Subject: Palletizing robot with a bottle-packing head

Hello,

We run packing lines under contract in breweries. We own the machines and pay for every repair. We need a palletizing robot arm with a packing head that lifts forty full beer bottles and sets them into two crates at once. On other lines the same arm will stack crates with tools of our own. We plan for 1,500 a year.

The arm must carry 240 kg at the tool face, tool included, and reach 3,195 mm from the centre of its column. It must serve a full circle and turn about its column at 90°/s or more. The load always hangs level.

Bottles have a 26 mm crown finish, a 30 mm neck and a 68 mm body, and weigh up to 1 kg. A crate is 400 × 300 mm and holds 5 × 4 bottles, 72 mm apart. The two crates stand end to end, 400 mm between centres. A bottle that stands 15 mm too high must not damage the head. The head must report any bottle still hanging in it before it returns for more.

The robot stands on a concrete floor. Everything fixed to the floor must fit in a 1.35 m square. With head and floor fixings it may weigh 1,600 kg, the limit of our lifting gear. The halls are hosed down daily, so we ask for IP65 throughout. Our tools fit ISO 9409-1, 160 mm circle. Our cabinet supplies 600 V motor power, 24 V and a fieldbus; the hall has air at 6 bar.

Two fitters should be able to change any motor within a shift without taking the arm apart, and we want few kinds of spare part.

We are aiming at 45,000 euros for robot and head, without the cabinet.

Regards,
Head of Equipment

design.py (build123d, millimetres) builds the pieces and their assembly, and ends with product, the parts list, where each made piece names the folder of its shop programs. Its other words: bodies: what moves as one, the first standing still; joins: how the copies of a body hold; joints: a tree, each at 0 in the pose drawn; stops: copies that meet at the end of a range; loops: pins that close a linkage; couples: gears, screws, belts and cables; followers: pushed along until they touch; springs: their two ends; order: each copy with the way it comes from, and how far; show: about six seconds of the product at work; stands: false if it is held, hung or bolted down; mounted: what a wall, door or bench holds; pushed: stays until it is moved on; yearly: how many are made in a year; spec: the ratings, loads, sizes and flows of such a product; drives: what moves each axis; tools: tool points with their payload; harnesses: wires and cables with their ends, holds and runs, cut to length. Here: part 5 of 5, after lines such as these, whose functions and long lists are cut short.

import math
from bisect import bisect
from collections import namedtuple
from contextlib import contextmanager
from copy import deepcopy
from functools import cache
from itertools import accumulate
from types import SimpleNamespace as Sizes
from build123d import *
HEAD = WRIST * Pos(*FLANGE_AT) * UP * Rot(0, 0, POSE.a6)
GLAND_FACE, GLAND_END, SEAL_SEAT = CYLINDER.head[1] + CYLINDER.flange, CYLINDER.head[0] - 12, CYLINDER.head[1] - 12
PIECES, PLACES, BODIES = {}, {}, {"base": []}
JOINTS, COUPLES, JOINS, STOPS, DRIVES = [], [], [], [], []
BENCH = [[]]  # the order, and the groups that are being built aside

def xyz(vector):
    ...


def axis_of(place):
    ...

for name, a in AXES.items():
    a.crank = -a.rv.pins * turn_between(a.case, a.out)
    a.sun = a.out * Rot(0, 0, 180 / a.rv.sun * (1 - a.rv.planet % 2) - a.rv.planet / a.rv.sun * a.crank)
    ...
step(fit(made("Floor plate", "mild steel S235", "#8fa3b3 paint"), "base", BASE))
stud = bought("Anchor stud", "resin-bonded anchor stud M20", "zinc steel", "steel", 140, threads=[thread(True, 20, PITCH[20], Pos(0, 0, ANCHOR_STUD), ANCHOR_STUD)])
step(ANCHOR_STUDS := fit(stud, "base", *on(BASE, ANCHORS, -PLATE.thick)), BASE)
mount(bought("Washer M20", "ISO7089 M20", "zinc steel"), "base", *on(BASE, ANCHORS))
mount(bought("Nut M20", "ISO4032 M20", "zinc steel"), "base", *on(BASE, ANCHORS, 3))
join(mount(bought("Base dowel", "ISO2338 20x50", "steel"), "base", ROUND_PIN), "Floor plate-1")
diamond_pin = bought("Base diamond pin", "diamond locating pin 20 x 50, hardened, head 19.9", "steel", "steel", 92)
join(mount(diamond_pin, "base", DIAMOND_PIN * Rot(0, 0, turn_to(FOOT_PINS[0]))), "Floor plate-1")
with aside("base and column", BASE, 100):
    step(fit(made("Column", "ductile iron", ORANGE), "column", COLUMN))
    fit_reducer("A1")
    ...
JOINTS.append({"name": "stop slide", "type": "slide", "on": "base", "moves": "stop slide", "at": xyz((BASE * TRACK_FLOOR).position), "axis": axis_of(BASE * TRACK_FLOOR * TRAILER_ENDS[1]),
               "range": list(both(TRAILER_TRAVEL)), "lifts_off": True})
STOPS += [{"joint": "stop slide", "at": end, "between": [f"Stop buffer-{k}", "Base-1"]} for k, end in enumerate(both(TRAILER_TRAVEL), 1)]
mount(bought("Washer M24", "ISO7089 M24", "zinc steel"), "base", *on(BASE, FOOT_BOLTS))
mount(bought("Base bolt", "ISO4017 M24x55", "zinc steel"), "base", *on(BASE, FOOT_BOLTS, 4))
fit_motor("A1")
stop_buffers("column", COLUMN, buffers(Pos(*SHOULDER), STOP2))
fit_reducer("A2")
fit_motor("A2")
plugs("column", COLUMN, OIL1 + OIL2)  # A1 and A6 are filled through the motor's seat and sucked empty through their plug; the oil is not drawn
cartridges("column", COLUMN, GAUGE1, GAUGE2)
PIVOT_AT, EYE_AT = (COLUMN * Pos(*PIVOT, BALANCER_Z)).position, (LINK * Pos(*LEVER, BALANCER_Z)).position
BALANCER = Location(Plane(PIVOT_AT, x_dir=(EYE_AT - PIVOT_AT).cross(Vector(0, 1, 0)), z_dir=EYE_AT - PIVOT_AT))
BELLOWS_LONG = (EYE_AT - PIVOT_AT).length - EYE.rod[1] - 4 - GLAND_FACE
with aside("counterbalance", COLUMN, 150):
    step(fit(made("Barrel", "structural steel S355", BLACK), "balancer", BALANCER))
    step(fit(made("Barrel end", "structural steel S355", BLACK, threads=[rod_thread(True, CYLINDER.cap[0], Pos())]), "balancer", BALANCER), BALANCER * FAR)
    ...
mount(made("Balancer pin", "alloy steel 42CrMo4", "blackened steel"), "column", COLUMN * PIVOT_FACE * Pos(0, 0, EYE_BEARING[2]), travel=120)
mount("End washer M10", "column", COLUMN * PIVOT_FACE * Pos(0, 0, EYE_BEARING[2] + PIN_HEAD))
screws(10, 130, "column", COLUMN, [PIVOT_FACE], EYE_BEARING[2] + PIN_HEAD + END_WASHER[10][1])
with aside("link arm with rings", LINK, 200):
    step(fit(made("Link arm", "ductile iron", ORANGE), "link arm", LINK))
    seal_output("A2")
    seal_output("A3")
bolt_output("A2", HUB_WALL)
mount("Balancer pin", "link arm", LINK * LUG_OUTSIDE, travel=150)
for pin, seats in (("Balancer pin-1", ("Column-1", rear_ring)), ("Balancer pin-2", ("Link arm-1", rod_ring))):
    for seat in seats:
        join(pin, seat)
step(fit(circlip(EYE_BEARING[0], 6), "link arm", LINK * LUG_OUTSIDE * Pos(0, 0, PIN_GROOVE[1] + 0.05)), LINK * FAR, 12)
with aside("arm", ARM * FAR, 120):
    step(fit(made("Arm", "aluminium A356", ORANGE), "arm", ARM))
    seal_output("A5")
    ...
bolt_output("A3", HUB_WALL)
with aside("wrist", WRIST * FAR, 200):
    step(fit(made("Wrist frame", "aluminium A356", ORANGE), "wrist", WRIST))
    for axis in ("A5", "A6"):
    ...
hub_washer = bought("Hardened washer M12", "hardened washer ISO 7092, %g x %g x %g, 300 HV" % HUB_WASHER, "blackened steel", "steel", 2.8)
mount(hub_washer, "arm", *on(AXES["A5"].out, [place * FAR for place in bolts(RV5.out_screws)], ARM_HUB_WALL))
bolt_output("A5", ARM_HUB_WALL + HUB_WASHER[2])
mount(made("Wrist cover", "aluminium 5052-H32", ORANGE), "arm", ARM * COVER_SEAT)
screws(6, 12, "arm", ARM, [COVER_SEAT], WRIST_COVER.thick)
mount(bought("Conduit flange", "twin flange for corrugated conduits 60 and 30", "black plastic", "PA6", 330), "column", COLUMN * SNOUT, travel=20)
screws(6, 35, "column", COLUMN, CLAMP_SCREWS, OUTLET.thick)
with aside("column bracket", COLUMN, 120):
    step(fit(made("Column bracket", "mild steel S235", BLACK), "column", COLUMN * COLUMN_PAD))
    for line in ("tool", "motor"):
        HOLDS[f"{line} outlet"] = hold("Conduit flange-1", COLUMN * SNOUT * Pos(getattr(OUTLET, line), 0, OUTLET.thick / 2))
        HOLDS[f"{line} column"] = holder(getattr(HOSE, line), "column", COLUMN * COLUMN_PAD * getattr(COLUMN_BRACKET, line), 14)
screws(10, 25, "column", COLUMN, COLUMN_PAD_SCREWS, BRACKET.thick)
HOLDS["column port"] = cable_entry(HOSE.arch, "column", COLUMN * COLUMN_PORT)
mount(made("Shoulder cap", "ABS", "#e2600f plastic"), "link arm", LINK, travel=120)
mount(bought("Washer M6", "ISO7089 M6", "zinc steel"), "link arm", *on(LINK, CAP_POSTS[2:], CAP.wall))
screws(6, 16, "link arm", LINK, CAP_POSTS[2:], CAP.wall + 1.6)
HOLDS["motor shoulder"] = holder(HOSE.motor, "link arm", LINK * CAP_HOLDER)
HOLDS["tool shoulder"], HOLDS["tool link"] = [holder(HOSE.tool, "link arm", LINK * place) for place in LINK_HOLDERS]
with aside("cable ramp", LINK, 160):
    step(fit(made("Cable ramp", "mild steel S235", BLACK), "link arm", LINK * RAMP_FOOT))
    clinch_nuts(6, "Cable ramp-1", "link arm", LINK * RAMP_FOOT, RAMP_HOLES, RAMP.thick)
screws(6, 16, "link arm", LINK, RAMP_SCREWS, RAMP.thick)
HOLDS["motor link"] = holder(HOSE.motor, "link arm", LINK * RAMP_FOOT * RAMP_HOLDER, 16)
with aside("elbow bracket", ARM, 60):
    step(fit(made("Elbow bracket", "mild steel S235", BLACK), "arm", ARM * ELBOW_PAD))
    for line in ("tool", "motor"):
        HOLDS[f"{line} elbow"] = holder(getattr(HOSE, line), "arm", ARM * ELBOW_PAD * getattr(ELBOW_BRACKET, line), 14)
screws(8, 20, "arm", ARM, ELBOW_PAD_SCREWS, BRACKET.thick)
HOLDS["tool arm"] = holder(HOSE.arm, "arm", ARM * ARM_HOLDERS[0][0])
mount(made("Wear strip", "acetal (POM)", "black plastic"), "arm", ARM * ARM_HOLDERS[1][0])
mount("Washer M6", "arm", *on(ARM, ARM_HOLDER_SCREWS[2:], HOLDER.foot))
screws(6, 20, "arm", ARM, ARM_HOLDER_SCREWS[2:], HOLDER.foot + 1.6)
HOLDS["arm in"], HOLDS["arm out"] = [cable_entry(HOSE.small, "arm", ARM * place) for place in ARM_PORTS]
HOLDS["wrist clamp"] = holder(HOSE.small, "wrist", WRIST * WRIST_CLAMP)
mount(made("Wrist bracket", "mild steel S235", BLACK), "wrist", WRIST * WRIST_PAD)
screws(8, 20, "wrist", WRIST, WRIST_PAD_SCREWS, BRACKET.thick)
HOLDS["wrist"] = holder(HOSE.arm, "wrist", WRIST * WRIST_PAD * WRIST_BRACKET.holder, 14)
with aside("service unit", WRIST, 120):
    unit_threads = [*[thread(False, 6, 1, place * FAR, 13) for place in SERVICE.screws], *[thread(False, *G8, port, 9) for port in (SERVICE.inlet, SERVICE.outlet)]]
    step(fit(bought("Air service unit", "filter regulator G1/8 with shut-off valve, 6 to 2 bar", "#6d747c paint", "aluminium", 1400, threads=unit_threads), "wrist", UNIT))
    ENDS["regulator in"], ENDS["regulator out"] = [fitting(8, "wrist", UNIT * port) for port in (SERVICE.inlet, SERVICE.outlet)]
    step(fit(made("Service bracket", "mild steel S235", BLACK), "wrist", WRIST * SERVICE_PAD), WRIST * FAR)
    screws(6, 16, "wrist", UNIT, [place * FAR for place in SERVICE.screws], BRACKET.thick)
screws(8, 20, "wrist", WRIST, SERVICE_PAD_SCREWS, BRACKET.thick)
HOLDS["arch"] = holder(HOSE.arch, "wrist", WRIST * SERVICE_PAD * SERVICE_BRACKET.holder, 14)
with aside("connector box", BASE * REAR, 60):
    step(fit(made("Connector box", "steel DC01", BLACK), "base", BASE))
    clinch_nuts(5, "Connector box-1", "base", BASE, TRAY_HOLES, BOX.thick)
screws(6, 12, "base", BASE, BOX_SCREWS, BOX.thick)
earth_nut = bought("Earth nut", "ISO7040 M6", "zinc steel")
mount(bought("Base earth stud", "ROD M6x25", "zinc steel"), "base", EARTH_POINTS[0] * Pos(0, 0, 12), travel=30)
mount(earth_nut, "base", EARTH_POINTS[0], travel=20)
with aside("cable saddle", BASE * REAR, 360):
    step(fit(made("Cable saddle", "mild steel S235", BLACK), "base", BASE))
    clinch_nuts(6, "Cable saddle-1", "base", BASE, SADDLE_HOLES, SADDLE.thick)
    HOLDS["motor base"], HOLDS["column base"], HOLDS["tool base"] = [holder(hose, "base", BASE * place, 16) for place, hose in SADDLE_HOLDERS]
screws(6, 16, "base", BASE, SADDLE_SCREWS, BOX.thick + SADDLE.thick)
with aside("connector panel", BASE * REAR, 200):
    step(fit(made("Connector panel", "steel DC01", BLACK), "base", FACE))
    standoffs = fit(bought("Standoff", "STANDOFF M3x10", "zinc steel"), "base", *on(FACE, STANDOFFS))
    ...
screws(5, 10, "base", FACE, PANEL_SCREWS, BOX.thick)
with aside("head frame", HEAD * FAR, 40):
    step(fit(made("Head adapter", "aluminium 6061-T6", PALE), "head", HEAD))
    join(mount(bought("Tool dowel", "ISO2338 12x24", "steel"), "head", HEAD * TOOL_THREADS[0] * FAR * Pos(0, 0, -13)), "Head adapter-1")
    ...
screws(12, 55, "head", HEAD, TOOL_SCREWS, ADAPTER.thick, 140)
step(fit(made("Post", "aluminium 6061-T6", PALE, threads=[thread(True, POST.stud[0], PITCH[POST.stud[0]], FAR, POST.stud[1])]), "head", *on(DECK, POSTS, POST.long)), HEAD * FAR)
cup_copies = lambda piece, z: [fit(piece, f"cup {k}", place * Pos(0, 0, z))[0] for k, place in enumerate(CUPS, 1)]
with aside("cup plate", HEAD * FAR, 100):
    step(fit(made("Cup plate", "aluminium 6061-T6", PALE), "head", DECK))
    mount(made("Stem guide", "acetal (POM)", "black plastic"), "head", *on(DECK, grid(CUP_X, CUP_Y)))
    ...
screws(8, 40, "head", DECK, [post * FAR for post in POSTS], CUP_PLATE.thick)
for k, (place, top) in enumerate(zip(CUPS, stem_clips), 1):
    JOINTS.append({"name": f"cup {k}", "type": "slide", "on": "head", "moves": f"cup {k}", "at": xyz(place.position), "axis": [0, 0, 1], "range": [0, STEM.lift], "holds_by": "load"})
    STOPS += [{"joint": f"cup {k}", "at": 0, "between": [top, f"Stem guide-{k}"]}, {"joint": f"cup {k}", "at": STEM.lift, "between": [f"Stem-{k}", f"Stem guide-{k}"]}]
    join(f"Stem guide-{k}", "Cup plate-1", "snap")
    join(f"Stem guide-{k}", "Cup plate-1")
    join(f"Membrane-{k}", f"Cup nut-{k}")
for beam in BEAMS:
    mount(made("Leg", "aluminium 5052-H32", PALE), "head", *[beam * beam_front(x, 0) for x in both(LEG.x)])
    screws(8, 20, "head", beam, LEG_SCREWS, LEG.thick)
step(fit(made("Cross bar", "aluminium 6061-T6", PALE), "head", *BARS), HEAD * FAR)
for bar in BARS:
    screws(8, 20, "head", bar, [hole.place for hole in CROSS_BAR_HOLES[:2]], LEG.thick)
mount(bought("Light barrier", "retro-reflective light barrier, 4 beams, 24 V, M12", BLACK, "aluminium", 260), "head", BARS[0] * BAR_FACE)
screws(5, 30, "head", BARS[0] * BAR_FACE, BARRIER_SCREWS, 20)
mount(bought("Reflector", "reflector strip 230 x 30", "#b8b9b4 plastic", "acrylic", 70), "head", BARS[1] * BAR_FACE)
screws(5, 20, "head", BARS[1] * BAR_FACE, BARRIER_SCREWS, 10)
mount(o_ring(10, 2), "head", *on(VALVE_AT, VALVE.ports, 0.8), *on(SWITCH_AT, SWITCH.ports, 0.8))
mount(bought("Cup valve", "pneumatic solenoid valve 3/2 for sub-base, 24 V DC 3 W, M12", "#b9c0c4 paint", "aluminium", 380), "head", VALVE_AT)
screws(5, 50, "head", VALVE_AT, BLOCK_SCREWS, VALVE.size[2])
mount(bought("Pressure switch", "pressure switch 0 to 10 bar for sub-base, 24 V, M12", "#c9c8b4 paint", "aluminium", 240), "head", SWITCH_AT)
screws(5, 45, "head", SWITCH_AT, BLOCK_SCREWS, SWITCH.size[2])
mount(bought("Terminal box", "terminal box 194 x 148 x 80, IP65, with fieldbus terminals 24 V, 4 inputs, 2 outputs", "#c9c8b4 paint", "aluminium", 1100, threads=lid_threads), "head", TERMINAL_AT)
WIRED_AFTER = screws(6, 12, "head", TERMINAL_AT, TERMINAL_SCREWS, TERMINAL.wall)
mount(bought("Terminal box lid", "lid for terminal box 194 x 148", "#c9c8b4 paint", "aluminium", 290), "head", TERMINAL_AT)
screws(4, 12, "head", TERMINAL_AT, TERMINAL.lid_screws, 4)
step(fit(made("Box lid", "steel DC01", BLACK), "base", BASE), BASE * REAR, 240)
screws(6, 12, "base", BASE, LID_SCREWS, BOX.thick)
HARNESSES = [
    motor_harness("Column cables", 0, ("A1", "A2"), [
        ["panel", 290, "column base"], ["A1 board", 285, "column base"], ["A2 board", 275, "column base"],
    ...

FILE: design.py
product = {
    "name": "Five-axis palletizing robot with bottle-packing head",
    "yearly": 1500,
    "pieces": PIECES,
    "bodies": BODIES,
    "joins": JOINS,
    "joints": [*JOINTS,
               {"name": "balancer", "type": "hinge", "on": "column", "moves": "balancer", "at": xyz(PIVOT_AT), "axis": [0, 1, 0]},
               {"name": "balancer rod", "type": "slide", "on": "balancer", "moves": "balancer rod", "at": xyz((BALANCER * Pos(0, 0, GLAND_FACE)).position), "axis": axis_of(BALANCER)}],
    "loops": [{"between": ["balancer rod", "link arm"], "at": xyz(EYE_AT), "axis": [0, 1, 0]}],
    "springs": [{"copy": "Bellows-1", "from": ["balancer", xyz((BALANCER * Pos(0, 0, GLAND_FACE)).position)], "to": ["balancer rod", xyz((BALANCER * Pos(0, 0, GLAND_FACE + BELLOWS_LONG)).position)]}],
    "stops": STOPS,
    "followers": [{"joint": "stop slide", "between": ["Stop slide-1", "Stop dog-1"], "pushed": True}],
    "couples": COUPLES,
    "drives": DRIVES,
    "tools": [{"on": "Tool flange-1", "at": xyz(HEAD.position), "payload_kg": 240}],
    "harnesses": HARNESSES,
    "order": BENCH[0],
    "show": [{"move": {"A1": a1, "A2": a2, "A3": a3, "A5": -a2 - a3, "A6": a6}, "seconds": seconds}
             for a1, a2, a3, a6, seconds in ((0, 62, -8, 0, 1.2), (0, 80, -4, 0, 0.7), (0, 62, -8, 0, 0.6), (90, 70, -22, -90, 1.3), (90, 86, -17, -90, 0.7), (0, 0, 0, 0, 1.6))],
    "stands": False,
    "mounted": ["Floor plate-1", *ANCHOR_STUDS],
    # 1103 kg of robot, with an estimated 280 kg of floor plate and 60 kg of head
    "spec": {"grams": 1443000, "ip": 65},  # IP65 is that of the gear rooms, motors and plugs; the links' hollows and the connector box only shed water
}
